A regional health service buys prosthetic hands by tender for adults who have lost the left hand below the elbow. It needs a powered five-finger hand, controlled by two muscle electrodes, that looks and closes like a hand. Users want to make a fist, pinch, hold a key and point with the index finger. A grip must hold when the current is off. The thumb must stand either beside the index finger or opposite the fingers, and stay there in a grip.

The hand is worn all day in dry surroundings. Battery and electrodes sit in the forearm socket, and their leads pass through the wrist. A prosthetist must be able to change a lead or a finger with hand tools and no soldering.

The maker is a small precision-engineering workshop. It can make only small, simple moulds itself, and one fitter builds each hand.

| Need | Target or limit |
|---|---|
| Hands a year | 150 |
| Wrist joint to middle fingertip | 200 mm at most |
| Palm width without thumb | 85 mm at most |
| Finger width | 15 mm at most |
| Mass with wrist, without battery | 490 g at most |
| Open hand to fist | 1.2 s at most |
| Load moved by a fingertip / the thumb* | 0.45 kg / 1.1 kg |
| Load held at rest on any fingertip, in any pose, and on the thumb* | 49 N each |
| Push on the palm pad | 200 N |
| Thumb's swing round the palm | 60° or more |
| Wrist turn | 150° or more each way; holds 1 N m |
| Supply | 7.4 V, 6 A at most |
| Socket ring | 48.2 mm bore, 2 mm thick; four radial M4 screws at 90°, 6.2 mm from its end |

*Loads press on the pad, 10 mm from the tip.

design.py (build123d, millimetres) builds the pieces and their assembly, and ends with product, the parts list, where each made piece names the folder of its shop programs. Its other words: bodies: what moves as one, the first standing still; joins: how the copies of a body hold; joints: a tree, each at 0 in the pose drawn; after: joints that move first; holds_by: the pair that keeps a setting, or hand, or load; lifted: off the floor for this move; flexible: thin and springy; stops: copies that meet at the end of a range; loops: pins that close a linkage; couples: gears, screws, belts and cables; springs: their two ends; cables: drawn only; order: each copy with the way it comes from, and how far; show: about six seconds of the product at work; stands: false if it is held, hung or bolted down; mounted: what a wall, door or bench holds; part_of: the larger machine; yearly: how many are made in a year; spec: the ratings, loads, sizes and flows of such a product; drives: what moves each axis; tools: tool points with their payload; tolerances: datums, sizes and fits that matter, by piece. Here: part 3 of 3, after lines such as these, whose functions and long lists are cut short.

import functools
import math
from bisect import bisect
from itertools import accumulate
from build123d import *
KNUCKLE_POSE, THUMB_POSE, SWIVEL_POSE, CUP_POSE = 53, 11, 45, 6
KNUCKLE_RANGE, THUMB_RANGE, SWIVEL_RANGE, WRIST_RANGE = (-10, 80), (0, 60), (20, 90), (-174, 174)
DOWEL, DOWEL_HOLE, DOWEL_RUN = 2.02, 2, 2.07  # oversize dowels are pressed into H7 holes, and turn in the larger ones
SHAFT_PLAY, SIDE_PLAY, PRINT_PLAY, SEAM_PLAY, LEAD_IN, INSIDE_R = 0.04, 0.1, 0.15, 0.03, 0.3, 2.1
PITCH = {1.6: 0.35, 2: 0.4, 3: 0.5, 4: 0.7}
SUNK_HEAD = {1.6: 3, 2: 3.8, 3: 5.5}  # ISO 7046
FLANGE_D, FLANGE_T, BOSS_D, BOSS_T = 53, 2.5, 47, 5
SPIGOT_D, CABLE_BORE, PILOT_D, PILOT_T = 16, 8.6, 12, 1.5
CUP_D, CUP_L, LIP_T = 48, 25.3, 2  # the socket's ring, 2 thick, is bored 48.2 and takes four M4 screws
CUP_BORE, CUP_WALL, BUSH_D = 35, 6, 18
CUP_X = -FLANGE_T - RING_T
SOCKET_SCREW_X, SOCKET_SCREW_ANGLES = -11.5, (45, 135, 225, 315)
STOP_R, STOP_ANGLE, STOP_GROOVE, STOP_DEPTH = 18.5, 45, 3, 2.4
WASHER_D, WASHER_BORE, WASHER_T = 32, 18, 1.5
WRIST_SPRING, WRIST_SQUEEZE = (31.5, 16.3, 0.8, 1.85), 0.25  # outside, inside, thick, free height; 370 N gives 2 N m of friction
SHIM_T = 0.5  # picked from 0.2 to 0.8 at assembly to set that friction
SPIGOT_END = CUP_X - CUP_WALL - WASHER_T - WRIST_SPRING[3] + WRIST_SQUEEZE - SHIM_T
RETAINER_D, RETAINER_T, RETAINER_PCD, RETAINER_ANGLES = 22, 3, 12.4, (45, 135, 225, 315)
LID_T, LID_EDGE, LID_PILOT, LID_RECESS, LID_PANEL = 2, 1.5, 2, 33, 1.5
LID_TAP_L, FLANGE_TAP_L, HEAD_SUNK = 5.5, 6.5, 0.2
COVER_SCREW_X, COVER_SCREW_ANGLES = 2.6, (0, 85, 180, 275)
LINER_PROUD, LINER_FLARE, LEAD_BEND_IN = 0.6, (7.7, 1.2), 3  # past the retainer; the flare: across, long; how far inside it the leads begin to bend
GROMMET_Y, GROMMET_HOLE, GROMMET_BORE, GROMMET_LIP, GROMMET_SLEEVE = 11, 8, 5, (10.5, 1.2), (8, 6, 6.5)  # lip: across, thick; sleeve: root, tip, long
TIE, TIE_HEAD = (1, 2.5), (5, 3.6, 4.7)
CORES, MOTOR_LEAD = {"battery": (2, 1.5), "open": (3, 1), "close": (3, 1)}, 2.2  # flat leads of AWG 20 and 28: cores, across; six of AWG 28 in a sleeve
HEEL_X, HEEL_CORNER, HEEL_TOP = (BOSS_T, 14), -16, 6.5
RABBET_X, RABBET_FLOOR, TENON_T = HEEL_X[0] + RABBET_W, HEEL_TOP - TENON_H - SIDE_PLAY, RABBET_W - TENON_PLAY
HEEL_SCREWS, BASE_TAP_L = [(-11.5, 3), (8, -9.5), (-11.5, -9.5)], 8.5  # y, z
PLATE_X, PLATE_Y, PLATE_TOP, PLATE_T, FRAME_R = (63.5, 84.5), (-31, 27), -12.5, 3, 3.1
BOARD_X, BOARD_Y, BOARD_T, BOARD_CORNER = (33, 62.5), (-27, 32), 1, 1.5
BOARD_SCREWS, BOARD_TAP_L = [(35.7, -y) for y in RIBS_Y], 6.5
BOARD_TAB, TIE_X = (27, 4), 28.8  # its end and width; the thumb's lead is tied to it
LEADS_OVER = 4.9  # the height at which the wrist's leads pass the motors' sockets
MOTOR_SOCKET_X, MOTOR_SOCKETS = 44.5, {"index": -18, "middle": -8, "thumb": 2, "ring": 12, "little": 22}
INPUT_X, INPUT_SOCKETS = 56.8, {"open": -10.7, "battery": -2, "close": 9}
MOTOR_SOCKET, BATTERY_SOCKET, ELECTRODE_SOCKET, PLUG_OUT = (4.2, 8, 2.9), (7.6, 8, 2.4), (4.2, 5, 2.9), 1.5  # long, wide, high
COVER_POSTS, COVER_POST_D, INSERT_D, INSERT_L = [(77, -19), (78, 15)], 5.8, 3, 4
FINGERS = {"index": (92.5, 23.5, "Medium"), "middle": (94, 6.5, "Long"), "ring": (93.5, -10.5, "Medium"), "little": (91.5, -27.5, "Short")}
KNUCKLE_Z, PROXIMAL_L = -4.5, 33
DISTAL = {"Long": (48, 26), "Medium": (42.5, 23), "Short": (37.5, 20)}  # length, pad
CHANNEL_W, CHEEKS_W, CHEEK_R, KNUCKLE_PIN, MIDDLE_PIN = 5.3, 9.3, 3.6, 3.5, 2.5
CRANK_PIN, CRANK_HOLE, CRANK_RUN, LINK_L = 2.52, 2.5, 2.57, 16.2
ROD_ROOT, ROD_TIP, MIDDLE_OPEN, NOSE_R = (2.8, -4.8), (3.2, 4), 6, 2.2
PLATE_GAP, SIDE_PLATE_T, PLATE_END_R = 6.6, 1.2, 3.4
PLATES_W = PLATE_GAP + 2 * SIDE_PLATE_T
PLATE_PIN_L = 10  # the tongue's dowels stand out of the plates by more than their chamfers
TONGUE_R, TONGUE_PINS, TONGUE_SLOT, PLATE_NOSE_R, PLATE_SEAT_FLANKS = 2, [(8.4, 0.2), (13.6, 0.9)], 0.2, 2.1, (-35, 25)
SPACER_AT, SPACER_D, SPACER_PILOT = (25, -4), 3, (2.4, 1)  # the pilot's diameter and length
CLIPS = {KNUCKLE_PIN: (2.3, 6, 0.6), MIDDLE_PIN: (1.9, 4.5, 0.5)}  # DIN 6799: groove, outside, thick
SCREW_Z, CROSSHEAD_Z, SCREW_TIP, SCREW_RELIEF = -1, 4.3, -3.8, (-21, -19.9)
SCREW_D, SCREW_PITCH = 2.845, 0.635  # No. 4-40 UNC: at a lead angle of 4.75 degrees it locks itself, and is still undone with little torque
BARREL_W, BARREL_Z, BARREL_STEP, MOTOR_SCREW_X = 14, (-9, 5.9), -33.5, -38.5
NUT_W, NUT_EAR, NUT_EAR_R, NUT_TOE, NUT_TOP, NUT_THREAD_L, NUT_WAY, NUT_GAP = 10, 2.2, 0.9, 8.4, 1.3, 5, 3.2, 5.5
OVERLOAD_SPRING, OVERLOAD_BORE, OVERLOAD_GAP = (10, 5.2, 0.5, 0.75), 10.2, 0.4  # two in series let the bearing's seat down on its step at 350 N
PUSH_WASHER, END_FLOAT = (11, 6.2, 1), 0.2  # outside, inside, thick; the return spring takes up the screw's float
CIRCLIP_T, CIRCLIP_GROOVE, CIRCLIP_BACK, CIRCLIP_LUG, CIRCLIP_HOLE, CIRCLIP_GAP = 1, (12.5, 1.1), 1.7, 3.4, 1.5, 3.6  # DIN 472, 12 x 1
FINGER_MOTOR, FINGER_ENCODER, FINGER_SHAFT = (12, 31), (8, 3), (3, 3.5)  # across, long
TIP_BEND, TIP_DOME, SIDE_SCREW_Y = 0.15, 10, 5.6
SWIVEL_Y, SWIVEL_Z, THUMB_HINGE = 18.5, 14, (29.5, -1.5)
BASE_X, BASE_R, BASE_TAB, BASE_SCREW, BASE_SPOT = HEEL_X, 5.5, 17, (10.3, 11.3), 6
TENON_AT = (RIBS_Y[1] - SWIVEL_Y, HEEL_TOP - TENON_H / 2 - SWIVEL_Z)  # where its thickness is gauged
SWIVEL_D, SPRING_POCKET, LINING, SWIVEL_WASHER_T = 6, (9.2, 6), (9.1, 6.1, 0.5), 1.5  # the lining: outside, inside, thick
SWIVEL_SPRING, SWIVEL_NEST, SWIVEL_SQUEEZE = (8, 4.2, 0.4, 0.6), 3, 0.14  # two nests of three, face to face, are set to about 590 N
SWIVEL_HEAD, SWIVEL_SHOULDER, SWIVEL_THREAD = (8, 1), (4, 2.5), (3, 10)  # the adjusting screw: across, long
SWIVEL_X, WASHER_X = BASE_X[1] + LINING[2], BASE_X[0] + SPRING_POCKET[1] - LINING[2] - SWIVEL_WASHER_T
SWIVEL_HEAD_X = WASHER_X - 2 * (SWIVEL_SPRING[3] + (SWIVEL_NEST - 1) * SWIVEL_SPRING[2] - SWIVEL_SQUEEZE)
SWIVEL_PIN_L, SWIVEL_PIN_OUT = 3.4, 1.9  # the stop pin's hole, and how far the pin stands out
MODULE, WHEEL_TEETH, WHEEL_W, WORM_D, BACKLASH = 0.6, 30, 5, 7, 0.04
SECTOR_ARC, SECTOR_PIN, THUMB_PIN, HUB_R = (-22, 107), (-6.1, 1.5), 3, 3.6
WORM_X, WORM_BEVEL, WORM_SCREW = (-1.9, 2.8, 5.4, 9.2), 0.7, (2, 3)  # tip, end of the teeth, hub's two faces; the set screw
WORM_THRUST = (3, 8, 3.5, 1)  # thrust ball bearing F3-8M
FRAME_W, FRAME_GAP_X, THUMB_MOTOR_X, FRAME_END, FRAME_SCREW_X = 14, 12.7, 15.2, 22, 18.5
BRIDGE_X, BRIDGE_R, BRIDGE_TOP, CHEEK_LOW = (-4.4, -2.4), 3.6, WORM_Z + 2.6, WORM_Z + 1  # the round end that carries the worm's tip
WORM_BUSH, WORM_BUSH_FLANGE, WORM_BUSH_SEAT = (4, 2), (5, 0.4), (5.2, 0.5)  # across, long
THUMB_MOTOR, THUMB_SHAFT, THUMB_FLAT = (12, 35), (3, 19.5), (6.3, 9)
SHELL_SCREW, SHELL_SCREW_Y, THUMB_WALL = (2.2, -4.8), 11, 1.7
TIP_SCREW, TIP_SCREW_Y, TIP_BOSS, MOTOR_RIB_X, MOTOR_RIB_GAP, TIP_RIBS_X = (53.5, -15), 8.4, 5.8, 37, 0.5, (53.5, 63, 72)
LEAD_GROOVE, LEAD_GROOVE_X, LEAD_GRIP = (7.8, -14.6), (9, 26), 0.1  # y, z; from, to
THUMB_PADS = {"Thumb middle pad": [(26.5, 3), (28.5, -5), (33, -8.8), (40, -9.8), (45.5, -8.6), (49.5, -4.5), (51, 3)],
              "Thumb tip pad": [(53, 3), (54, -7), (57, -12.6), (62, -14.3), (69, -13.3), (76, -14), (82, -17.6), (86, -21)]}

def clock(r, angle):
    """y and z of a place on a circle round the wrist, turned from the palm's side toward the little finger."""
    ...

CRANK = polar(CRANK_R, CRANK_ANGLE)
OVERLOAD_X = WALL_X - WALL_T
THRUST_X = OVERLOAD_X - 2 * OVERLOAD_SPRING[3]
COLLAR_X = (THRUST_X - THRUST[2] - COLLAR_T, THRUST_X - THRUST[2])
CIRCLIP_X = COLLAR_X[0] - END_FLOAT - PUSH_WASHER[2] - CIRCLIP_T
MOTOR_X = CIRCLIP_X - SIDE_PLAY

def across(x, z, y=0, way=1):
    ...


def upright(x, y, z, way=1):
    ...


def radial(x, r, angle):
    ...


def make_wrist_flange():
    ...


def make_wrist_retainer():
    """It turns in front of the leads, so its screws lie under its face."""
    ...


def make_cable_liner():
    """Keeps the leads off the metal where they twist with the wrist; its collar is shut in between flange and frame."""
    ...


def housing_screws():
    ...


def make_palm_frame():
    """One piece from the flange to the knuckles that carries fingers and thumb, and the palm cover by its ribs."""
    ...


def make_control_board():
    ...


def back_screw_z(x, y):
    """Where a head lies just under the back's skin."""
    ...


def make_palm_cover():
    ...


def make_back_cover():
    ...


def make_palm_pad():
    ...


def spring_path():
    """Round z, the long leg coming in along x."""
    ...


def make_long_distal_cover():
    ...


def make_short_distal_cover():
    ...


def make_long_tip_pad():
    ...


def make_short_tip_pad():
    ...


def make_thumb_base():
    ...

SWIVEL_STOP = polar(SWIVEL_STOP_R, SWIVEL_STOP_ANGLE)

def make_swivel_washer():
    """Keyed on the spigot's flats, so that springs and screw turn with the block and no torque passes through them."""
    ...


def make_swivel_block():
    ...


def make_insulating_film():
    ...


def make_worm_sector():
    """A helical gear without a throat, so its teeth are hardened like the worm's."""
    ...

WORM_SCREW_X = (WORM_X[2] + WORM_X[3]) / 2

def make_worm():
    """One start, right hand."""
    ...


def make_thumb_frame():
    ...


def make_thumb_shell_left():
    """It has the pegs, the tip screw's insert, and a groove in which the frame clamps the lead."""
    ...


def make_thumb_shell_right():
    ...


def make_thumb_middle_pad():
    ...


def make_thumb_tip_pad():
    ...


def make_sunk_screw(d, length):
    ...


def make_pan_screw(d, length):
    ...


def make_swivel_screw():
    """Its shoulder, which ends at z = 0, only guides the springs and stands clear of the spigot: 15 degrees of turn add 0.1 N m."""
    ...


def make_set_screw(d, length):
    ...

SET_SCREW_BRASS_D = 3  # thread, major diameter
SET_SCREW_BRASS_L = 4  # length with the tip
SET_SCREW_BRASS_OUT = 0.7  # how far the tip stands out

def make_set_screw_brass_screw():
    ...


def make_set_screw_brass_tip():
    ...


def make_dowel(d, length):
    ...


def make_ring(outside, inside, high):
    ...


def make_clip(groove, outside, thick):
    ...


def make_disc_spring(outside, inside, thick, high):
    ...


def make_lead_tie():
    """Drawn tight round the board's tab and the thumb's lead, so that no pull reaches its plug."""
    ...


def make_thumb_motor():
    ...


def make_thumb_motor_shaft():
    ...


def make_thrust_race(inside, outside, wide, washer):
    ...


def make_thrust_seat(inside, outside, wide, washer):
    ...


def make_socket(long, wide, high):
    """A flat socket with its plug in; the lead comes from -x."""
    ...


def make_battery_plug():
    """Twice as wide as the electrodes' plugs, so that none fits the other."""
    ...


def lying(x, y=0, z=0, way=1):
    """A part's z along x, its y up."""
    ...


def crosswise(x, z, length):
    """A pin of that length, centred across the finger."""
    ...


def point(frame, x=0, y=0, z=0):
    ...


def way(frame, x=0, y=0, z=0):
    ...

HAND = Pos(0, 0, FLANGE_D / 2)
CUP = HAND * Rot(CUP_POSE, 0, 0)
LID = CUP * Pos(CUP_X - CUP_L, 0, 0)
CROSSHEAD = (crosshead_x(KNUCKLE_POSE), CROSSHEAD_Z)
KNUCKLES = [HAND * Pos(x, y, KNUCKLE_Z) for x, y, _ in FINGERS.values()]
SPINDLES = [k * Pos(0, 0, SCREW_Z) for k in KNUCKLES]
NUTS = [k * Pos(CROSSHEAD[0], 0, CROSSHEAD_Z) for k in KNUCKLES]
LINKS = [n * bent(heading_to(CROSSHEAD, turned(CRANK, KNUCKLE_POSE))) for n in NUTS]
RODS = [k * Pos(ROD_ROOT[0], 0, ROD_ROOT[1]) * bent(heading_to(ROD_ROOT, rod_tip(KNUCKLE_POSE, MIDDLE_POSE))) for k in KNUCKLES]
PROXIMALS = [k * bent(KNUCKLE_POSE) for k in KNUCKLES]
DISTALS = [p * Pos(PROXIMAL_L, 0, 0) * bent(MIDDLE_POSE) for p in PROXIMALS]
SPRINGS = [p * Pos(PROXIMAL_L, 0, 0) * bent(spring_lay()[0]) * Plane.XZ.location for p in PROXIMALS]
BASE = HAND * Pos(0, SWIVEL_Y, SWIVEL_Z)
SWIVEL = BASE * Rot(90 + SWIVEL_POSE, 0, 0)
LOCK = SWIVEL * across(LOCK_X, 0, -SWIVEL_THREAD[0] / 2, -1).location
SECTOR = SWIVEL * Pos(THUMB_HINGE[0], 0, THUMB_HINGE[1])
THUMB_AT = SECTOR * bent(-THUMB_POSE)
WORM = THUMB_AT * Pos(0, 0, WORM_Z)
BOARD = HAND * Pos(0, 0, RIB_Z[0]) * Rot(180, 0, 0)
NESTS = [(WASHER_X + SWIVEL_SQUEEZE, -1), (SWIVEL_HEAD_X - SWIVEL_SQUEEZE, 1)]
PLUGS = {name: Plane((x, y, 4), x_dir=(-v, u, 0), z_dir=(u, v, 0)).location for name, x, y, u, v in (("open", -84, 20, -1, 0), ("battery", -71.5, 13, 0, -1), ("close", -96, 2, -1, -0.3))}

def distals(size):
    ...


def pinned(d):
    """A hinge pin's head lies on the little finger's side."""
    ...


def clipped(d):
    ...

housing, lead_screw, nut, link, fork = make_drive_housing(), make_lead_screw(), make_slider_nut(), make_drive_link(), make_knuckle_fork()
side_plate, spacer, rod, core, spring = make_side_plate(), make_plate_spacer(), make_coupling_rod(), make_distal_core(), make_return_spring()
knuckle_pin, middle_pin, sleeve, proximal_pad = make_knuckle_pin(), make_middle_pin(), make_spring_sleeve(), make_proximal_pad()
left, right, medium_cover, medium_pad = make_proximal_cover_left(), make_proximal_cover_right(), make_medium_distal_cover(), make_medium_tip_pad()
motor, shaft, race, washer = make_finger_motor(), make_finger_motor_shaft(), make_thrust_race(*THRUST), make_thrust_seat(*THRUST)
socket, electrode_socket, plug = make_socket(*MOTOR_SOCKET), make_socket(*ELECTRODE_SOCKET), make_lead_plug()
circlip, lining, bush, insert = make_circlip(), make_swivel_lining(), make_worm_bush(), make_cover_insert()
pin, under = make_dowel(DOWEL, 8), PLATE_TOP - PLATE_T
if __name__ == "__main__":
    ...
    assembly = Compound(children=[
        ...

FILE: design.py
        HAND * lying(CUP_X - CUP_WALL - WASHER_T, way=-1) * make_disc_spring(*WRIST_SPRING),  # Wrist spring-1
        HAND * lying(SPIGOT_END) * make_ring(RETAINER_D, SPIGOT_D, SHIM_T),  # Wrist shim-1
        HAND * lying(SPIGOT_END, way=-1) * make_wrist_retainer(),  # Wrist retainer-1
        *[HAND * lying(SPIGOT_END - RETAINER_T + HEAD_SUNK, *clock(RETAINER_PCD / 2, a), -1) * make_sunk_screw(2, 8) for a in RETAINER_ANGLES],  # Retainer screw
        HAND * make_wrist_flange(),  # Wrist flange-1
        HAND * lying(CUP_X - STOP_DEPTH + 0.2, *clock(STOP_R, STOP_ANGLE)) * make_dowel(DOWEL, 10),  # Flange stop pin-1
        HAND * make_palm_frame(),  # Palm frame-1
        HAND * make_cable_liner(),  # Cable liner-1
        *[HAND * lying(HEAD_SUNK - FLANGE_T, y, z, -1) * make_sunk_screw(3, 16) for y, z in HEEL_SCREWS],  # Block screw
        *[HAND * upright(x, y, under, -1).location * make_sunk_screw(2, 6) for x, y in housing_screws()],  # Housing screw
        BOARD * make_control_board(),  # Control board-1
        *[BOARD * Pos(x, y, BOARD_T) * make_pan_screw(2, 5) for x, y in BOARD_SCREWS],  # Board screw
        *[BOARD * Pos(MOTOR_SOCKET_X, y, BOARD_T) * socket for y in MOTOR_SOCKETS.values()],  # Motor socket
        BOARD * Pos(INPUT_X, INPUT_SOCKETS["battery"], BOARD_T) * make_socket(*BATTERY_SOCKET),  # Battery socket-1
        *[BOARD * Pos(INPUT_X, INPUT_SOCKETS[name], BOARD_T) * electrode_socket for name in ("open", "close")],  # Electrode socket
        BOARD * lying(TIE_X, MOTOR_SOCKETS["thumb"]) * make_lead_tie(),  # Lead tie-1
        *[PLUGS[name] * plug for name in ("open", "close")],  # Lead plug
        PLUGS["battery"] * make_battery_plug(),  # Battery plug-1
        HAND * make_palm_cover(),  # Palm cover-1
        HAND * make_palm_pad(),  # Palm pad-1
        HAND * make_back_cover(),  # Back cover-1
        *[HAND * upright(x, y, PLATE_TOP, -1).location * insert for x, y in COVER_POSTS],  # Cover insert
        *[HAND * upright(x, y, back_screw_z(x, y), -1).location * make_sunk_screw(2, 10) for x, y in COVER_POSTS],  # Back screw
        *[HAND * radial(COVER_SCREW_X, FLANGE_D / 2 - 0.3, a).location * make_sunk_screw(2, 8) for a in COVER_SCREW_ANGLES],  # Cover screw
        *[k * housing for k in KNUCKLES],  # Drive housing
        *[s * lying(MOTOR_X) * motor for s in SPINDLES],  # Finger motor
        *[s * lying(MOTOR_X) * shaft for s in SPINDLES],  # Finger motor shaft
        *[s * upright(MOTOR_SCREW_X, 0, -FINGER_MOTOR[0] / 2 - 2, -1).location * make_set_screw(3, 2) for s in SPINDLES],  # Motor set screw
        *[s * lead_screw for s in SPINDLES],  # Lead screw
        *[s * lying(CIRCLIP_X + CIRCLIP_T) * make_ring(*PUSH_WASHER) for s in SPINDLES],  # Push washer
        *[s * lying(CIRCLIP_X) * circlip for s in SPINDLES],  # Bore circlip
        *[s * lying(x, way=side) * make_disc_spring(*OVERLOAD_SPRING) for s in SPINDLES for x, side in ((THRUST_X, 1), (OVERLOAD_X, -1))],  # Overload spring
        *[s * lying(COLLAR_X[1]) * race for s in SPINDLES],  # Thrust race
        *[s * lying(THRUST_X, way=-1) * washer for s in SPINDLES],  # Thrust seat
        *[n * nut for n in NUTS],  # Slider nut
        *[n * crosswise(0, 0, NUT_W) * make_dowel(DOWEL, NUT_W) for n in NUTS],  # Crosshead pin
        *[place * link for place in LINKS],  # Drive link
        *[k * pinned(KNUCKLE_PIN) * knuckle_pin for k in KNUCKLES],  # Knuckle pin
        *[k * clipped(KNUCKLE_PIN) * make_clip(*CLIPS[KNUCKLE_PIN]) for k in KNUCKLES],  # Knuckle clip
        *[k * crosswise(*ROD_ROOT, 8) * pin for k in KNUCKLES],  # Rod root pin
        *[place * rod for place in RODS],  # Coupling rod
        *[p * fork for p in PROXIMALS],  # Knuckle fork
        *[p * Pos(0, side * (PLATE_GAP + SIDE_PLATE_T) / 2, 0) * side_plate for p in PROXIMALS for side in (-1, 1)],  # Side plate
        *[p * crosswise(*at, PLATE_PIN_L) * make_dowel(DOWEL, PLATE_PIN_L) for p in PROXIMALS for at in TONGUE_PINS],  # Tongue pin
        *[p * crosswise(*CRANK, PLATES_W) * make_dowel(CRANK_PIN, PLATES_W) for p in PROXIMALS],  # Crank pin
        *[p * across(*SPACER_AT).location * spacer for p in PROXIMALS],  # Plate spacer
        *[p * Pos(PROXIMAL_L, 0, 0) * pinned(MIDDLE_PIN) * middle_pin for p in PROXIMALS],  # Middle pin
        *[p * Pos(PROXIMAL_L, 0, 0) * clipped(MIDDLE_PIN) * make_clip(*CLIPS[MIDDLE_PIN]) for p in PROXIMALS],  # Middle clip
        *[place * spring for place in SPRINGS],  # Return spring
        *[place * sleeve for place in SPRINGS],  # Spring sleeve
        *[p * left for p in PROXIMALS],  # Proximal cover left
        *[p * right for p in PROXIMALS],  # Proximal cover right
        *[p * across(*SPACER_AT, side * SIDE_SCREW_Y, side).location * make_sunk_screw(1.6, 5) for p in PROXIMALS for side in (-1, 1)],  # Side screw
        *[p * proximal_pad for p in PROXIMALS],  # Proximal pad
        *[d * core for d in DISTALS],  # Distal core
        *[d * crosswise(*ROD_TIP, PLATES_W) * make_dowel(DOWEL, PLATES_W) for d in DISTALS],  # Rod tip pin
        *[d * make_long_distal_cover() for d in distals("Long")],  # Long distal cover
        *[d * medium_cover for d in distals("Medium")],  # Medium distal cover
        *[d * make_short_distal_cover() for d in distals("Short")],  # Short distal cover
        *[d * make_long_tip_pad() for d in distals("Long")],  # Long tip pad
        *[d * medium_pad for d in distals("Medium")],  # Medium tip pad
        *[d * make_short_tip_pad() for d in distals("Short")],  # Short tip pad
        BASE * make_thumb_base(),  # Thumb base-1
        HAND * Pos(*BASE_SCREW, BASE_TAB - 0.1) * make_sunk_screw(3, 16),  # Base screw-1
        SWIVEL * make_swivel_block(),  # Swivel block-1
        SWIVEL * make_insulating_film(),  # Insulating film-1
        *[BASE * lying(x) * lining for x in (BASE_X[1], WASHER_X + SWIVEL_WASHER_T)],  # Swivel lining
        SWIVEL * lying(WASHER_X) * make_swivel_washer(),  # Swivel washer-1
        *[SWIVEL * lying(x + side * k * SWIVEL_SPRING[2], way=side) * make_disc_spring(*SWIVEL_SPRING) for x, side in NESTS for k in range(SWIVEL_NEST)[::-side]],  # Swivel spring
        SWIVEL * lying(SWIVEL_HEAD_X + SWIVEL_SHOULDER[1], way=-1) * make_swivel_screw(),  # Swivel screw-1
        LOCK * make_set_screw_brass_screw(),  # Swivel set screw-1
        LOCK * make_set_screw_brass_tip(),  # Swivel set screw tip-1
        SWIVEL * lying(SWIVEL_X - SWIVEL_PIN_OUT, *SWIVEL_STOP) * make_dowel(DOWEL, 5),  # Swivel stop pin-1
        SECTOR * make_worm_sector(),  # Worm sector-1
        SECTOR * crosswise(*SECTOR_PIN, 10) * make_dowel(DOWEL, 10),  # Sector pin-1
        SECTOR * crosswise(0, 0, FRAME_W) * make_dowel(THUMB_PIN, FRAME_W),  # Thumb pin-1
        THUMB_AT * make_thumb_frame(),  # Thumb frame-1
        WORM * lying(THUMB_MOTOR_X) * Rot(0, 180, 0) * make_thumb_motor(),  # Thumb motor-1
        WORM * lying(THUMB_MOTOR_X) * Rot(0, 180, 0) * make_thumb_motor_shaft(),  # Thumb motor shaft-1
        WORM * Pos(FRAME_SCREW_X, 0, THUMB_MOTOR[0] / 2 + 2) * make_set_screw(3, 2),  # Motor set screw-5
        WORM * make_worm(),  # Worm-1
        *[WORM * Pos(x, 0, 0) * bush for x in (BRIDGE_X[1], THUMB_MOTOR_X - WORM_BUSH_SEAT[1])],  # Worm bush
        WORM * Pos(WORM_SCREW_X, 0, THUMB_SHAFT[0] / 2 - 0.25 + WORM_SCREW[1]) * make_set_screw(*WORM_SCREW),  # Worm set screw-1
        WORM * lying(WORM_X[3]) * make_thrust_race(*WORM_THRUST),  # Worm thrust race-1
        WORM * lying(FRAME_GAP_X, way=-1) * make_thrust_seat(*WORM_THRUST),  # Worm thrust seat-1
        THUMB_AT * make_thumb_shell_left(),  # Thumb shell left-1
        THUMB_AT * make_thumb_shell_right(),  # Thumb shell right-1
        *[THUMB_AT * across(*SHELL_SCREW, side * SHELL_SCREW_Y, side).location * make_sunk_screw(1.6, 6) for side in (-1, 1)],  # Shell screw
        THUMB_AT * across(*TIP_SCREW, SEAM_PLAY, -1).location * insert,  # Cover insert-3
        THUMB_AT * across(*TIP_SCREW, -TIP_SCREW_Y, -1).location * make_sunk_screw(2, 12),  # Tip screw-1
        THUMB_AT * make_thumb_middle_pad(),  # Thumb middle pad-1
        THUMB_AT * make_thumb_tip_pad(),  # Thumb tip pad-1
    ])


# ---------------------------------------------------------------- the product
X, Y, Z, BACK, RIGHT, BELOW = [1, 0, 0], [0, 1, 0], [0, 0, 1], [-1, 0, 0], [0, -1, 0], [0, 0, -1]


def made(name, material, finish, **more):
    return {name: {"folder": name.lower().replace(" ", "_"), "material": material, "finish": finish, **more}}


def thread(male, d, start, end, pitch=None):
    return {"male": male, "d": d, "pitch": pitch or PITCH[d], "from": start, "to": end}


def sunk_screw(d, length):
    return {"bought": f"countersunk cross-recess screw ISO 7046 M{d} x {length}, A2", "material": "stainless steel 304", "finish": "stainless steel",
            "threads": [thread(True, d, [0, 0, (d - SUNK_HEAD[d]) / 2], [0, 0, -length])]}


def steel(name):
    return {"bought": name, "finish": "stainless steel"}


def hard_dowel(length, d=DOWEL):
    return {"bought": f"hardened and ground oversize dowel pin {d} x {length:g}, stainless 440C", "material": "hardened stainless steel, 58 HRC", "finish": "steel", "grams": round(0.006 * d * d * length, 2)}


def several(name, *numbers):
    return [f"{name}-{n}" for n in numbers]


def put(copies, direction=None, travel=15, **more):
    return {"put": [copies] if isinstance(copies, str) else copies, **({"from": direction, "travel": travel} if direction else {}), **more}


def cover_screws(*numbers):
    return [put(f"Cover screw-{n}", way(HAND, 0, *clock(1, COVER_SCREW_ANGLES[n - 1]))) for n in numbers]


def from_pose(limits, pose):
    return [limits[0] - pose, limits[1] - pose]


def tip_copies(n):
    sizes = [size for _, _, size in FINGERS.values()]
    k = sizes[:n].count(sizes[n - 1])
    return f"{sizes[n - 1]} distal cover-{k}", f"{sizes[n - 1]} tip pad-{k}"


def finger_entries(n, name):
    """One finger's bodies, joins, joints and steps of assembly."""
    knuckle, spindle, proximal, distal = KNUCKLES[n - 1], SPINDLES[n - 1], PROXIMALS[n - 1], DISTALS[n - 1]
    one = lambda *names: [f"{piece}-{n}" for piece in names]
    two = lambda piece: several(piece, 2 * n - 1, 2 * n)
    (housing, nut, screw, link, rod, core, fork, spring), (cover, pad) = one("Drive housing", "Slider nut", "Lead screw", "Drive link", "Coupling rod", "Distal core", "Knuckle fork", "Return spring"), tip_copies(n)
    plates, halves = two("Side plate"), one("Proximal cover right", "Proximal cover left")
    tail, _, _, _, tip = spring_path()
    hinge = lambda joint, on, moves, at, **more: {"name": f"{name} {joint}", "type": "hinge", "on": on, "moves": f"{name} {moves}", "at": at, "axis": RIGHT, **more}
    return {
        "palm": [*one("Drive housing", "Finger motor", "Motor set screw", "Thrust seat", "Push washer", "Bore circlip", "Knuckle pin", "Knuckle clip", "Rod root pin"), *two("Overload spring")],
        "bodies": {f"{name} proximal": [fork, spring, *plates, *halves, *two("Tongue pin"), *two("Side screw"), *one("Crank pin", "Plate spacer", "Middle pin", "Middle clip", "Spring sleeve", "Proximal pad")],
                   f"{name} distal": [core, cover, pad, *one("Rod tip pin")], f"{name} rod": [rod], f"{name} link": [link], f"{name} nut": [nut, *one("Crosshead pin")],
                   f"{name} screw": one("Lead screw", "Finger motor shaft", "Thrust race")},
        "joins": [*([p, piece, "press"] for p in two("Tongue pin") for piece in (fork, *plates)), [*one("Crank pin"), fork, "press"], [*one("Bore circlip"), housing, "snap"],
                  [*one("Crosshead pin"), nut, "press"], [*one("Rod root pin"), housing, "press"], [*one("Rod tip pin"), core, "press"],
                  [*one("Knuckle clip", "Knuckle pin"), "snap"], [*one("Middle clip", "Middle pin"), "snap"],
                  *([*one("Proximal pad"), half, "glue"] for half in halves), [cover, core, "glue"], [pad, cover, "glue"]],
        "joints": [hinge("knuckle", "palm", "proximal", point(knuckle), range=from_pose(KNUCKLE_RANGE, KNUCKLE_POSE), **({"after": {"thumb": THUMB_RANGE[1] / 2}} if name == "index" else {})),
                   hinge("middle joint", f"{name} proximal", "distal", point(distal)),
                   hinge("rod root", "palm", "rod", point(RODS[n - 1])),
                   hinge("crank", f"{name} proximal", "link", point(proximal, CRANK[0], 0, CRANK[1])),
                   {"name": f"{name} stroke", "type": "slide", "on": "palm", "moves": f"{name} nut", "at": point(spindle, CROSSHEAD[0]), "axis": X},
                   {"name": f"{name} screw", "type": "hinge", "on": "palm", "moves": f"{name} screw", "at": point(spindle, THRUST_X), "axis": X}],
        "stops": [{"joint": f"{name} knuckle", "at": KNUCKLE_RANGE[0] - KNUCKLE_POSE, "between": [fork, housing]}],
        "loops": [{"between": [f"{name} rod", f"{name} distal"], "at": point(distal, ROD_TIP[0], 0, ROD_TIP[1]), "axis": Y},
                  {"between": [f"{name} link", f"{name} nut"], "at": point(NUTS[n - 1]), "axis": Y}],
        "couples": [{"follows": f"{name} screw", "drive": f"{name} stroke", "ratio": -360 / SCREW_PITCH, "between": [screw, nut]}],
        "springs": [{"copy": spring, "from": [f"{name} proximal", point(SPRINGS[n - 1], *tail)], "to": [f"{name} distal", point(SPRINGS[n - 1], *tip)]}],
        "drives": [{"joint": f"{name} knuckle", "by": one("Finger motor", "Finger motor shaft"), "rated": 0.72, "peak": 0.8, "speed": 93}],
        "tools": [{"on": pad, "at": point(distal, DISTAL[FINGERS[name][2]][0] - 8, 0, 9), "payload_kg": 0.45}],
        "order": [
            {"group": f"{name} coil", "steps": [put(one("Spring sleeve")), put(spring, RIGHT)]},
            {"group": f"{name} tip", "steps": [put(core), put(f"@{name} coil", way(distal, -ROD_TIP[0], 0, -ROD_TIP[1])), put(rod, way(proximal, -1, 0, 1)), put(one("Rod tip pin"), Y)]},
            {"group": f"{name} crank", "steps": [put(fork), put(link, way(proximal, 0, 0, 1)), put(one("Crank pin"), Y)]},
            {"group": f"{name} frame", "steps": [
                put(plates[0]), put(one("Middle pin"), RIGHT), put(f"@{name} tip", Y), put(f"@{name} crank", way(proximal, -1, 0, 0.3), 25), put(two("Tongue pin"), Y),
                put(one("Plate spacer"), Y), put(plates[1], Y), put(one("Middle clip"), way(proximal, -1), 4)]},
            {"group": f"{name} spindle", "steps": [put(screw), put(one("Thrust race", "Thrust seat"), X, 35), *(put(copy, X, 35) for copy in two("Overload spring"))]},
            {"group": f"{name} finger", "steps": [
                put(housing), put(nut, Y), put(f"@{name} spindle", BACK, 45), put(one("Push washer"), BACK), put(one("Bore circlip"), BACK), put(one("Finger motor", "Finger motor shaft"), BACK),
                put(one("Motor set screw"), BELOW, 6), put(f"@{name} frame", way(knuckle, 1, 0, 0.5), 30),
                put(one("Knuckle pin"), RIGHT), put(one("Knuckle clip"), BACK, 5), put(one("Rod root pin"), Y), put(one("Crosshead pin"), Y),
                put(halves[0], RIGHT), put(halves[1], Y), put(two("Side screw")[0], RIGHT), put(two("Side screw")[1], Y), put(one("Proximal pad"), way(proximal, 0, 0, 1), 5),
                put(cover, way(distal, 1), 20), put(pad, way(distal, 0, 0, 1), 8)]}]}


def lead(d, finish, *stations):
    """Stations are (body, frame, place, direction)."""
    return {"d": d, "finish": finish, "through": [[body, point(frame, *at), way(frame, *to)] for body, frame, at, to in stations]}


def at_plug(x, y, socket):
    """The station where a lead enters its plug on the board."""
    return "palm", BOARD, (x - socket[0] / 2 - PLUG_OUT, y, BOARD_T + socket[2] / 2), X


def motor_lead(name):
    """Down from the encoder's side, and in a bow round the board's edge into its socket."""
    (x, y, _), (d, long), lane = FINGERS[name], FINGER_ENCODER, MOTOR_SOCKETS[name]
    lean = Vector(0, -lane - y, -16).normalized()
    root = Vector(x + MOTOR_X - FINGER_MOTOR[1] - long / 2, y, KNUCKLE_Z + SCREW_Z) + lean * (d / 2)
    return lead(MOTOR_LEAD, "white plastic", ("palm", HAND, root, lean), ("palm", BOARD, (BOARD_X[0] + 2, lane, 3.1), X), at_plug(MOTOR_SOCKET_X, lane, MOTOR_SOCKET))


def thumb_lead():
    """From the motor through its clamp in the shell, then in a loose bow round the wrist's leads, which gives and takes 20 mm, to its tie and socket."""
    y, tied = MOTOR_SOCKETS["thumb"], BOARD_T + MOTOR_LEAD / 2
    inside = [((THUMB_MOTOR_X + THUMB_MOTOR[1] - 2.6, 0.5, -19.7), (-1, 0.2, 0)), ((31.5, 5.2, -17.4), (-1, 0.15, 0.4)), ((FRAME_END, *LEAD_GROOVE), (-1, 0.05, 0)), ((FRAME_GAP_X, *LEAD_GROOVE), (-1, 0, 0.2)),
              ((2, 8.1, -9.6), (-1, 0, 0.7)), ((-5.2, 8, -4.4), (-1, -0.15, 0.5))]
    bow = [((16.7, 7.6, 9.3), (0, 0.1, -1)), ((21.4, 2.2, 1.2), (0.55, -1, -0.05)), ((20, -11.5, -6.4), (-0.35, -0.15, -1)), ((21.5, -5.6, -15.9), (0.8, 1, -0.3))]
    return lead(MOTOR_LEAD, "white plastic", *(("thumb", THUMB_AT, *station) for station in inside), *(("palm", HAND, *station) for station in bow),
                *(("palm", BOARD, (x, y, tied), X) for x in (TIE_X, BOARD_X[0])), at_plug(MOTOR_SOCKET_X, y, MOTOR_SOCKET))


def outer_lead(name, layer, *loose):
    """A flat lead, core by core: from its in-line plug through grommet and spigot, down behind the motors and over their sockets to its own."""
    (count, d), z, y = CORES[name], layer * (CORES["battery"][1] + CORES["open"][1]) / 2, INPUT_SOCKETS[name]
    lane, tied, inside = INPUT_SOCKETS["battery"] - layer * count * d, LID_PANEL - LID_T + GROMMET_LIP[1] + TIE[1], SPIGOT_END - RETAINER_T + LEAD_BEND_IN
    bend = inside - (CUP_X - CUP_L + tied)  # two like arcs of R6 lead from the tie into the liner
    over, plug = Vector(MOTOR_SOCKET_X + 0.5, y, LEADS_OVER), at_plug(INPUT_X, y, BATTERY_SOCKET if name == "battery" else ELECTRODE_SOCKET)
    run, _, drop = Vector(plug[2]) - over
    stations = [("cup", PLUGS[name], (0, 0, 0), BELOW), *(("cup", HAND, *station) for station in loose),
                *(("cup", LID, (x, GROMMET_Y, z), X) for x in (-LID_T - GROMMET_SLEEVE[2], tied)),
                ("cup", LID, (tied + bend / 2, GROMMET_Y / 2, z), (bend ** 2 - GROMMET_Y ** 2, -2 * bend * GROMMET_Y, 0)),
                *(("palm", HAND, *station) for station in (((inside, 0, z), X), ((HEEL_X[1] - 2.5, 0, z), X), ((18 + z, -lane, -8), (0.2, 0, -1)))),
                ("palm", BOARD, (TIE_X, lane, LEADS_OVER), X), ("palm", BOARD, over, X), ("palm", BOARD, (over + plug[2]) / 2, (run ** 2 - drop ** 2, 0, 2 * run * drop)), plug]
    line = [(body, Vector(point(frame, *at)), Vector(way(frame, *to))) for body, frame, at, to in stations]
    return [lead(d, "#8e9094 plastic", *((body, Pos(), at + Vector(Z).cross(to).normalized() * d * (k - (count - 1) / 2), to) for body, at, to in line)) for k in range(count)]


fingers = [finger_entries(n, name) for n, name in enumerate(FINGERS, 1)]
gathered = lambda key: [entry for finger in fingers for entry in finger[key]]
OPEN, SHUT = KNUCKLE_RANGE[0], KNUCKLE_RANGE[1] - 5
grip = lambda *angles: {f"{name} knuckle": angle - KNUCKLE_POSE for name, angle in zip(FINGERS, angles)}
FINGER_GEAR_MOTOR = "coreless planetary gear motor 12 mm, 7.4 V 3.5 W, 32:1, 960 rpm, 0.9 A rated, Hall encoder"
THUMB_GEAR_MOTOR = "coreless planetary gear motor 12 mm, 7.4 V 3.5 W, 32:1, 440 rpm, 0.7 A rated, Hall encoder"
SWIVEL_SPRINGS = several("Swivel spring", *range(1, 2 * SWIVEL_NEST + 1))
ALUMINIUM, STAINLESS, WHITE, BLACK = "satin aluminium", "stainless steel", "white paint", "black rubber"

product = {
    "name": "Five-finger myoelectric prosthetic hand, left",
    "yearly": 150,
    "part_of": "forearm prosthesis", "stands": False, "mounted": ["Wrist cup-1"],
    "pieces": {
        **{k: v for name in ("Wrist cup", "Cup lid", "Wrist flange", "Wrist retainer", "Thumb base") for k, v in made(name, "aluminium 6061-T6", ALUMINIUM).items()},
        **{k: v for name in ("Drive housing", "Knuckle fork", "Swivel block") for k, v in made(name, "aluminium 7075-T6", "aluminium").items()},
        **{k: v for name in ("Palm frame", "Thumb frame") for k, v in made(name, "aluminium 7075-T6", "black anodised").items()},
        **made("Plate spacer", "stainless steel 303", STAINLESS),
        # 420 is cut from bar that is sold tempered (QT800, yield 600 MPa), and 301 from hard-rolled strip (yield 950 MPa) or, for the return spring, drawn wire.
        # The teeth of worm and sector are case-hardened to 58 HRC; lead screws and hinge pins are hardened to 48 and ground. Link, rod and core are nickel plated, fork and swivel block hard anodised.
        # Hinges, nut guides, lead screws and worm get lithium grease with MoS2, NLGI 2; the friction faces of wrist and swivel stay dry.
        **made("Worm", "case-hardening steel 16MnCr5", "blackened steel"),
        **{k: v for name in ("Drive link", "Distal core") for k, v in made(name, "stainless steel 420", "nickel").items()},

        **{k: v for name in ("Knuckle pin", "Middle pin") for k, v in made(name, "stainless steel 420", STAINLESS).items()},
        **made("Side plate", "stainless spring steel 301", "blackened steel"), **made("Coupling rod", "stainless spring steel 301", "nickel"),
        **made("Lead screw", "stainless steel 420", STAINLESS, threads=[thread(True, SCREW_D, [SCREW_RELIEF[1], 0, 0], [SCREW_TIP, 0, 0], SCREW_PITCH)]),
        **made("Slider nut", "phosphor bronze", "bronze", threads=[thread(False, SCREW_D, *([x, 0, SCREW_Z - CROSSHEAD_Z] for x in (NUT_TOE - NUT_THREAD_L, NUT_TOE)), SCREW_PITCH)]),
        **made("Worm sector", "case-hardening steel 16MnCr5", "blackened steel"), **made("Worm bush", "phosphor bronze", "bronze"),
        **made("Swivel lining", "phenolic laminate", "#4a2c18 plastic"), **made("Swivel washer", "stainless spring steel 301", STAINLESS),
        **made("Return spring", "stainless spring steel 301", STAINLESS, flexible=True), **made("Control board", "FR4", "green"),
        **{k: v for name in ("Friction ring", "Cable liner", "Spring sleeve") for k, v in made(name, "acetal (POM)", "black plastic").items()},
        # The covers are printed in a tough, ABS-like resin, and are 1.3 thick or more under their pads; they are 0.9 under the thumb's middle pad, on a rib, and over the coupling rod.
        **{k: v for name in ("Palm cover", "Back cover", "Proximal cover left", "Proximal cover right", "Thumb shell left", "Thumb shell right", *(f"{size} distal cover" for size in DISTAL)) for k, v in made(name, "resin", WHITE).items()},
        **{k: v for name in ("Palm pad", "Proximal pad", *THUMB_PADS, *(f"{size} tip pad" for size in DISTAL)) for k, v in made(name, "rubber NBR", BLACK).items()},
        **{name: {"bought": FINGER_GEAR_MOTOR, "material": "steel", "finish": "steel", "grams": grams} for name, grams in (("Finger motor", 18), ("Finger motor shaft", 0.3))},
        **{name: {"bought": THUMB_GEAR_MOTOR, "material": "steel", "finish": "steel", "grams": grams} for name, grams in (("Thumb motor", 19), ("Thumb motor shaft", 1))},
        **{name: {"bought": "thrust ball bearing F3-8M, 3 x 8 x 3.5", "material": "bearing steel 100Cr6", "finish": "steel", "grams": grams} for name, grams in (("Worm thrust race", 0.5), ("Worm thrust seat", 0.3))},
        **{name: {"bought": "thrust ball bearing F6-12M, 6 x 12 x 4.5", "material": "bearing steel 100Cr6", "finish": "steel", "grams": grams} for name, grams in (("Thrust race", 1.3), ("Thrust seat", 0.8))},
        "Wrist bush": {"bought": "wrapped composite bush 16 x 18 x 6", "material": "steel, PTFE lined", "finish": "steel", "grams": 2.3},
        "Thrust washer": {"bought": "PTFE-lined thrust washer ISO 6525, 18 x 32 x 1.5", "material": "steel, PTFE lined", "finish": "steel", "grams": 6},
        "Wrist spring": {"bought": "disc spring DIN 2093 C, 31.5 x 16.3 x 0.8, 687 N", "material": "spring steel 51CrV4", "finish": "blackened steel", "grams": 3.6, "flexible": True},
        "Wrist shim": {"bought": "shim ring 16 x 22 x 0.5, steel, DIN 988", "material": "steel strip, cold rolled", "finish": "steel", "grams": 0.7},
        **{name: {"bought": "nylon cable tie 2.5 wide, 80 N, drawn tight and cut off", "material": "PA66", "finish": "white plastic", "grams": 0.1} for name in ("Cable tie", "Lead tie")},
        "Overload spring": {"bought": "disc spring DIN 2093 A, 10 x 5.2 x 0.5, 325 N", "material": "spring steel 51CrV4", "finish": "blackened steel", "grams": 0.22, "flexible": True},
        "Push washer": {"bought": "plain thrust washer 6.2 x 11 x 1, glass-filled bearing polymer", "material": "PA6-GF30", "finish": "black plastic", "grams": 0.1},
        "Bore circlip": {"bought": "bore circlip DIN 472 12 x 1, groove 12.5 x 1.1", "material": "spring steel", "finish": "blackened spring steel", "grams": 0.39},
        "Swivel screw": {"bought": "low-head shoulder screw M3 x 10, shoulder 4 x 2.5, head 8, hexagon socket 2", "material": "stainless steel 304", "finish": STAINLESS, "grams": 1,
                         "threads": [thread(True, SWIVEL_THREAD[0], [0, 0, 0], [0, 0, -SWIVEL_THREAD[1]])]},
        "Swivel set screw": {"bought": "set screw with brass tip M3 x 4, socket 1.5", "material": "steel, 45H", "finish": "black steel", "grams": 0.12,
                             "threads": [thread(True, SET_SCREW_BRASS_D, [0, 0, SET_SCREW_BRASS_OUT], [0, 0, SET_SCREW_BRASS_L])]},
        "Swivel set screw tip": {"bought": "set screw with brass tip M3 x 4, socket 1.5", "material": "brass", "finish": "brass", "grams": 0.02},
        "Swivel spring": {"bought": "disc spring DIN 2093 A, 8 x 4.2 x 0.4, 210 N", "material": "spring steel 51CrV4", "finish": "blackened steel", "grams": 0.11, "flexible": True},
        "Grommet": {"bought": "rubber sleeve grommet for an 8 mm hole, bore 5, 1.5 mm panel", "material": "rubber", "finish": "#8e9094 plastic", "grams": 0.4},
        "Insulating film": {"bought": "self-adhesive polyimide tape, 10 mm wide", "material": "polyimide film", "finish": "#a87814 plastic", "grams": 0.05, "flexible": True},
        "Motor socket": {"bought": "keyed socket and plug JST SH, 6 ways, flat, 1 A", "material": "PA6", "finish": "white plastic", "grams": 0.2},
        "Electrode socket": {"bought": "keyed socket and plug JST SH, 3 ways, flat, 1 A", "material": "PA6", "finish": "white plastic", "grams": 0.1},
        "Battery socket": {"bought": "keyed socket and plug Molex Pico-Lock 2.0, 2 ways, 6.5 A", "material": "PA6", "finish": "black plastic", "grams": 0.25},
        "Lead plug": {"bought": "keyed in-line plug and socket, 3 ways, sleeved, 1 A", "material": "PA6", "finish": "white plastic", "grams": 2},
        "Battery plug": {"bought": "keyed in-line plug and socket, 2 ways, flat, sleeved, 7 A", "material": "PA6", "finish": "white plastic", "grams": 3},
        "Cover insert": {"bought": "INSERT M2x4"},
        "Socket screw": steel("ISO7045 M4x6"), "Lid screw": steel("ISO7045 M2x5"), "Board screw": steel("ISO7045 M2x5"),
        "Motor set screw": steel("ISO4026 M3x2"), "Worm set screw": steel("ISO4026 M2x3"),
        "Block screw": sunk_screw(3, 16), "Base screw": sunk_screw(3, 16), "Housing screw": sunk_screw(2, 6), "Tip screw": sunk_screw(2, 12), "Retainer screw": sunk_screw(2, 8),
        "Back screw": sunk_screw(2, 10), "Cover screw": sunk_screw(2, 8), "Side screw": sunk_screw(1.6, 5), "Shell screw": sunk_screw(1.6, 6),
        "Rod root pin": hard_dowel(8), "Rod tip pin": hard_dowel(PLATES_W), "Tongue pin": hard_dowel(PLATE_PIN_L), "Crosshead pin": hard_dowel(NUT_W), "Crank pin": hard_dowel(PLATES_W, CRANK_PIN),
        "Flange stop pin": hard_dowel(10), "Sector pin": hard_dowel(10), "Swivel stop pin": hard_dowel(5),
        "Thumb pin": steel("ISO2338 3x14"), "Knuckle clip": steel("DIN6799 2.3"), "Middle clip": steel("DIN6799 1.9")},
    "bodies": {
        "cup": ["Wrist cup-1"],
        "palm": [*gathered("palm"), *(f"{name}-1" for name in ("Wrist flange", "Flange stop pin", "Wrist spring", "Wrist shim", "Wrist retainer", "Cable liner", "Palm frame", "Control board", "Battery socket", "Lead tie",
                                                               "Palm cover", "Palm pad", "Back cover", "Thumb base", "Base screw")),
                 *(copy for name, count in (("Retainer screw", 4), ("Block screw", 3), ("Housing screw", 8), ("Board screw", 2), ("Motor socket", 5), ("Swivel lining", 2),
                                            ("Electrode socket", 2), ("Cover insert", 2), ("Back screw", 2), ("Cover screw", 4)) for copy in several(name, *range(1, count + 1)))],
        **{body: copies for finger in fingers for body, copies in finger["bodies"].items()},
        "thumb swivel": ["Swivel block-1", "Insulating film-1", "Swivel washer-1", *SWIVEL_SPRINGS, "Swivel screw-1", "Swivel set screw-1", "Swivel set screw tip-1", "Swivel stop pin-1", "Worm sector-1", "Sector pin-1", "Thumb pin-1"],
        "thumb": ["Thumb frame-1", "Thumb motor-1", "Motor set screw-5", "Worm thrust seat-1", *several("Worm bush", 1, 2), "Thumb shell left-1", "Thumb shell right-1", *several("Shell screw", 1, 2),
                  "Cover insert-3", "Tip screw-1", "Thumb middle pad-1", "Thumb tip pad-1"],
        "worm": ["Worm-1", "Thumb motor shaft-1", "Worm set screw-1", "Worm thrust race-1"]},
    # The swivel's screw is turned until the two dry linings slip at 1.3 N m (590 N x 0.3 x 7.6 mm), then locked by its set screw; a grip asks 0.7.
    # After wear it is set again, with the thumb taken off by its one base screw. Every other screw in metal is run home and thread-locked.
    "joins": [
        *gathered("joins"), ["Wrist bush-1", "Wrist cup-1", "press"], ["Flange stop pin-1", "Wrist flange-1", "press"], ["Grommet-1", "Cup lid-1", "snap"],
        ["Lead tie-1", "Control board-1", "tie"], ["Cover insert-3", "Thumb shell left-1", "glue"], *([bush, "Thumb frame-1", "press"] for bush in several("Worm bush", 1, 2)),
        *([lining, "Thumb base-1", "glue"] for lining in several("Swivel lining", 1, 2)),
        ["Palm pad-1", "Palm cover-1", "glue"], *([insert, "Palm cover-1", "glue"] for insert in several("Cover insert", 1, 2)),
        *([socket, "Control board-1", "solder"] for socket in [*several("Motor socket", 1, 2, 3, 4, 5), *several("Electrode socket", 1, 2), "Battery socket-1"]),
        *([pin, "Swivel block-1", "press"] for pin in ("Swivel stop pin-1", "Sector pin-1", "Thumb pin-1")), ["Sector pin-1", "Worm sector-1", "press"], ["Insulating film-1", "Swivel block-1", "glue"],
        *([f"{pad}-1", f"Thumb shell {side}-1", "glue"] for pad in THUMB_PADS for side in ("left", "right"))],
    "joints": [
        {"name": "wrist", "type": "hinge", "on": "cup", "moves": "palm", "at": point(HAND, CUP_X - CUP_WALL / 2), "axis": X, "range": from_pose(WRIST_RANGE, -CUP_POSE),
         "holds_by": ["Friction ring-1", "Wrist flange-1"], "lifted": True},
        *gathered("joints"),
        {"name": "thumb swivel", "type": "hinge", "on": "palm", "moves": "thumb swivel", "at": point(BASE, BASE_X[1] - 1.5), "axis": X, "range": from_pose(SWIVEL_RANGE, SWIVEL_POSE),
         "holds_by": ["Swivel lining-2", "Swivel washer-1"], "after": {"thumb": THUMB_RANGE[1] - THUMB_POSE}},
        {"name": "thumb", "type": "hinge", "on": "thumb swivel", "moves": "thumb", "at": point(SECTOR), "axis": way(SECTOR, 0, 1), "range": from_pose(THUMB_RANGE, THUMB_POSE),
         "after": {"index knuckle": KNUCKLE_RANGE[0] - KNUCKLE_POSE}},
        {"name": "worm", "type": "hinge", "on": "thumb", "moves": "worm", "at": point(WORM, THUMB_MOTOR_X), "axis": way(WORM, 1)}],
    "stops": [*gathered("stops"), *({"joint": "wrist", "at": at, "between": ["Flange stop pin-1", "Wrist cup-1"]} for at in from_pose(WRIST_RANGE, -CUP_POSE)),
              *({"joint": "thumb swivel", "at": at, "between": ["Swivel stop pin-1", "Thumb base-1"]} for at in from_pose(SWIVEL_RANGE, SWIVEL_POSE))],
    "tolerances": {"together": [["Knuckle fork", "Side plate"], ["Swivel block", "Worm sector"]],  # their dowel holes are reamed in line, clamped as they sit
                   "Thumb base": {"datums": [[BASE_X[0], *TENON_AT], [BASE_X[1] - 1.5, 0, SWIVEL_D / 2], [BASE_SCREW[0], TENON_AT[0], HEEL_TOP - SWIVEL_Z]],
                                  "features": [{"at": [BASE_X[0] + TENON_T, *TENON_AT], "place": 0.03}]}},  # the tenon's thickness
    "loops": gathered("loops"),
    "couples": [*gathered("couples"), {"follows": "worm", "drive": "thumb", "ratio": -WHEEL_TEETH, "between": ["Worm-1", "Worm sector-1"]}],
    "springs": gathered("springs"),
    "drives": [*gathered("drives"), {"joint": "thumb", "by": ["Thumb motor-1", "Thumb motor shaft-1"], "rated": 0.95, "peak": 1.3, "speed": 85}],
    "tools": [*gathered("tools"), {"on": "Thumb tip pad-1", "at": point(THUMB_AT, 72, 0, -3), "payload_kg": 1.1}],
    # Supply: two lithium cells in the socket, 7.4 V (6.5 to 8.4), 6 A at most, with their protection and the switch that stops the hand.
    # VBAT: battery lead, J1, fuse 5 A; it feeds five MOSFET bridges, which coast while the controller is in reset. It reads each bridge's shunt and holds the motor to 1 A.
    # +3V3: regulator on the board, 150 mA; it feeds the controller, five Hall encoders and, each through a resistor, both electrodes.
    # Index, middle, thumb, ring and little motors with their encoders: J4 to J8, a six-core lead each. Electrodes: J2 opens, J3 closes, a three-core lead each.
    # Screws and worm lock themselves, so there is no brake, and a grip holds without power. The controller slows each drive before the ends of its travel,
    # stops it on stall or time-out, and opens the hand before the low-voltage stop. The board is lacquered, with its sockets masked.
    # The wrist's leads are threaded from the rear with their plugs on; all eight are plugged in from the back, before its cover goes on.
    "cables": [
        *(motor_lead(name) for name in FINGERS), thumb_lead(),
        *outer_lead("open", 1, ((-64, 19, -7), (1, -0.1, 0.8)), ((-52, 18, 1), (1, -0.3, 0.3))),
        *outer_lead("battery", 0, ((-62, 21.5, -20), (1, 0.3, 0.5)), ((-49, 20.5, -6.5), (0.9, -0.45, 1))),
        *outer_lead("close", -1, ((-72, 5.5, -15), (1, 0, 0.5)), ((-56, 3.7, -8), (1, 0.1, 0.4)))],
    "order": [
        *gathered("order"),
        {"group": "lined base", "steps": [put("Thumb base-1"), put("Swivel lining-1", X), put("Swivel lining-2", BACK)]},
        {"group": "thumb root", "steps": [put("Swivel block-1"), put("Swivel stop pin-1", BACK), put("@lined base", BACK), *(put(copy, BACK) for copy in ("Swivel washer-1", *SWIVEL_SPRINGS, "Swivel screw-1")),
                                          put(["Swivel set screw-1", "Swivel set screw tip-1"], way(SECTOR, 0, -1), 6), put("Worm sector-1", X), put("Sector pin-1", way(SECTOR, 0, 1)), put("Insulating film-1", in_place="wound")]},
        {"group": "thumb drive", "steps": [put("Thumb frame-1"), put("Worm bush-1", path=[[5 * v for v in way(WORM, 1)], [15 * v for v in way(WORM, 0, 0, -1)]]), put("Worm bush-2", way(WORM, 1)),
                                           put(["Worm thrust race-1", "Worm thrust seat-1"], way(WORM, 0, 0, -1)), put("Worm-1", way(WORM, 0, 0, -1)), put(["Thumb motor-1", "Thumb motor shaft-1"], way(WORM, 1), 30),
                                           put("Motor set screw-5", way(WORM, 0, 0, 1), 6), put("Worm set screw-1", way(WORM, 0, 0, 1), 6)]},
        {"group": "left shell", "steps": [put("Thumb shell left-1"), put("Cover insert-3", way(SECTOR, 0, -1))]},
        {"group": "thumb unit", "steps": [put("@thumb root"), put("@thumb drive", way(SECTOR, 0, 0, -1), 20), put("Thumb pin-1", way(SECTOR, 0, 1), 20),
                                          put("@left shell", way(SECTOR, 0, 1)), put("Thumb shell right-1", way(SECTOR, 0, -1)), put(["Shell screw-1", "Tip screw-1"], way(SECTOR, 0, -1)), put("Shell screw-2", way(SECTOR, 0, 1)),
                                          put("Thumb middle pad-1", way(WORM, 0, 0, 1)), put("Thumb tip pad-1", way(WORM, 0.3, 0, 1))]},
        {"group": "board", "steps": [put("Control board-1"), put([*several("Motor socket", 1, 2, 3, 4, 5), "Battery socket-1", *several("Electrode socket", 1, 2)], BELOW)]},
        {"group": "palm shell", "steps": [put("Palm cover-1"), put(several("Cover insert", 1, 2), BELOW), put("Palm pad-1", Z)]},
        {"group": "lid", "steps": [put("Cup lid-1"), put("Grommet-1", BACK), put("Cable tie-1", X)]},
        {"group": "hand", "steps": [
            put("Wrist flange-1"), put("Flange stop pin-1", BACK), put("Cable liner-1", X, 35), put("Palm frame-1", X), put(several("Block screw", 1, 2, 3), BACK, 25),
            *(step for n, name in enumerate(FINGERS, 1) for step in (put(f"@{name} finger", Z, 30), put(several("Housing screw", 2 * n - 1, 2 * n), BELOW))),
            put("@board", BELOW), put(several("Board screw", 1, 2), BELOW), put("@palm shell", path=[[0, 0, 31], [0, -90, 0]]),
            put("@thumb unit", path=[[0, 10, 1], [0, 50, 20]]), put("Base screw-1", Z, 25), put("Lead tie-1", in_place="tied"), *cover_screws(1, 2, 4)]},
        put("Wrist cup-1"), put("Wrist bush-1", X), put("Friction ring-1", X), put("@hand", X, 20), put("Thrust washer-1", BACK, 30), put("Wrist spring-1", BACK, 30),
        put("Wrist shim-1", BACK, 30), put("Wrist retainer-1", BACK, 30), put(several("Retainer screw", 1, 2, 3, 4), BACK, 30), put("@lid", BACK), put(several("Lid screw", 1, 2, 3), BACK),
        put("Back cover-1", BELOW, 25), put(several("Back screw", 1, 2), BELOW), *cover_screws(3),
        *(put(f"Socket screw-{n}", way(CUP, 0, *clock(1, a))) for n, a in enumerate(SOCKET_SCREW_ANGLES, 1)), put([*several("Lead plug", 1, 2), "Battery plug-1"], Z)],
    "show": [
        {"move": {**grip(*[OPEN] * 4), "thumb": 45}, "seconds": 1},
        {"move": grip(OPEN, SHUT, SHUT, SHUT), "seconds": 1},
        {"move": {**grip(*[OPEN] * 4), "thumb swivel": 40}, "seconds": 1},
        {"move": {**grip(38.5, 41, SHUT, SHUT), "thumb": 12}, "seconds": 1},
        {"move": {**grip(*[OPEN] * 4), "thumb": 45, "thumb swivel": 0, "wrist": -35}, "seconds": 1},
        {"move": {**grip(*[KNUCKLE_POSE] * 4), "thumb": 0, "wrist": 0}, "seconds": 1}],
    "spec": {"grams": 490, "volts": 7.4, "mates": [["Wrist cup-1", "M4"]],
             "loads": [{"on": "Long tip pad-1", "newtons": 49, "way": way(DISTALS[1], 0, 0, -1)}, {"on": "Thumb tip pad-1", "newtons": 49, "way": way(THUMB_AT, 0, 0, -1)},
                       {"on": "Palm pad-1", "newtons": 200, "way": BELOW}]},
}
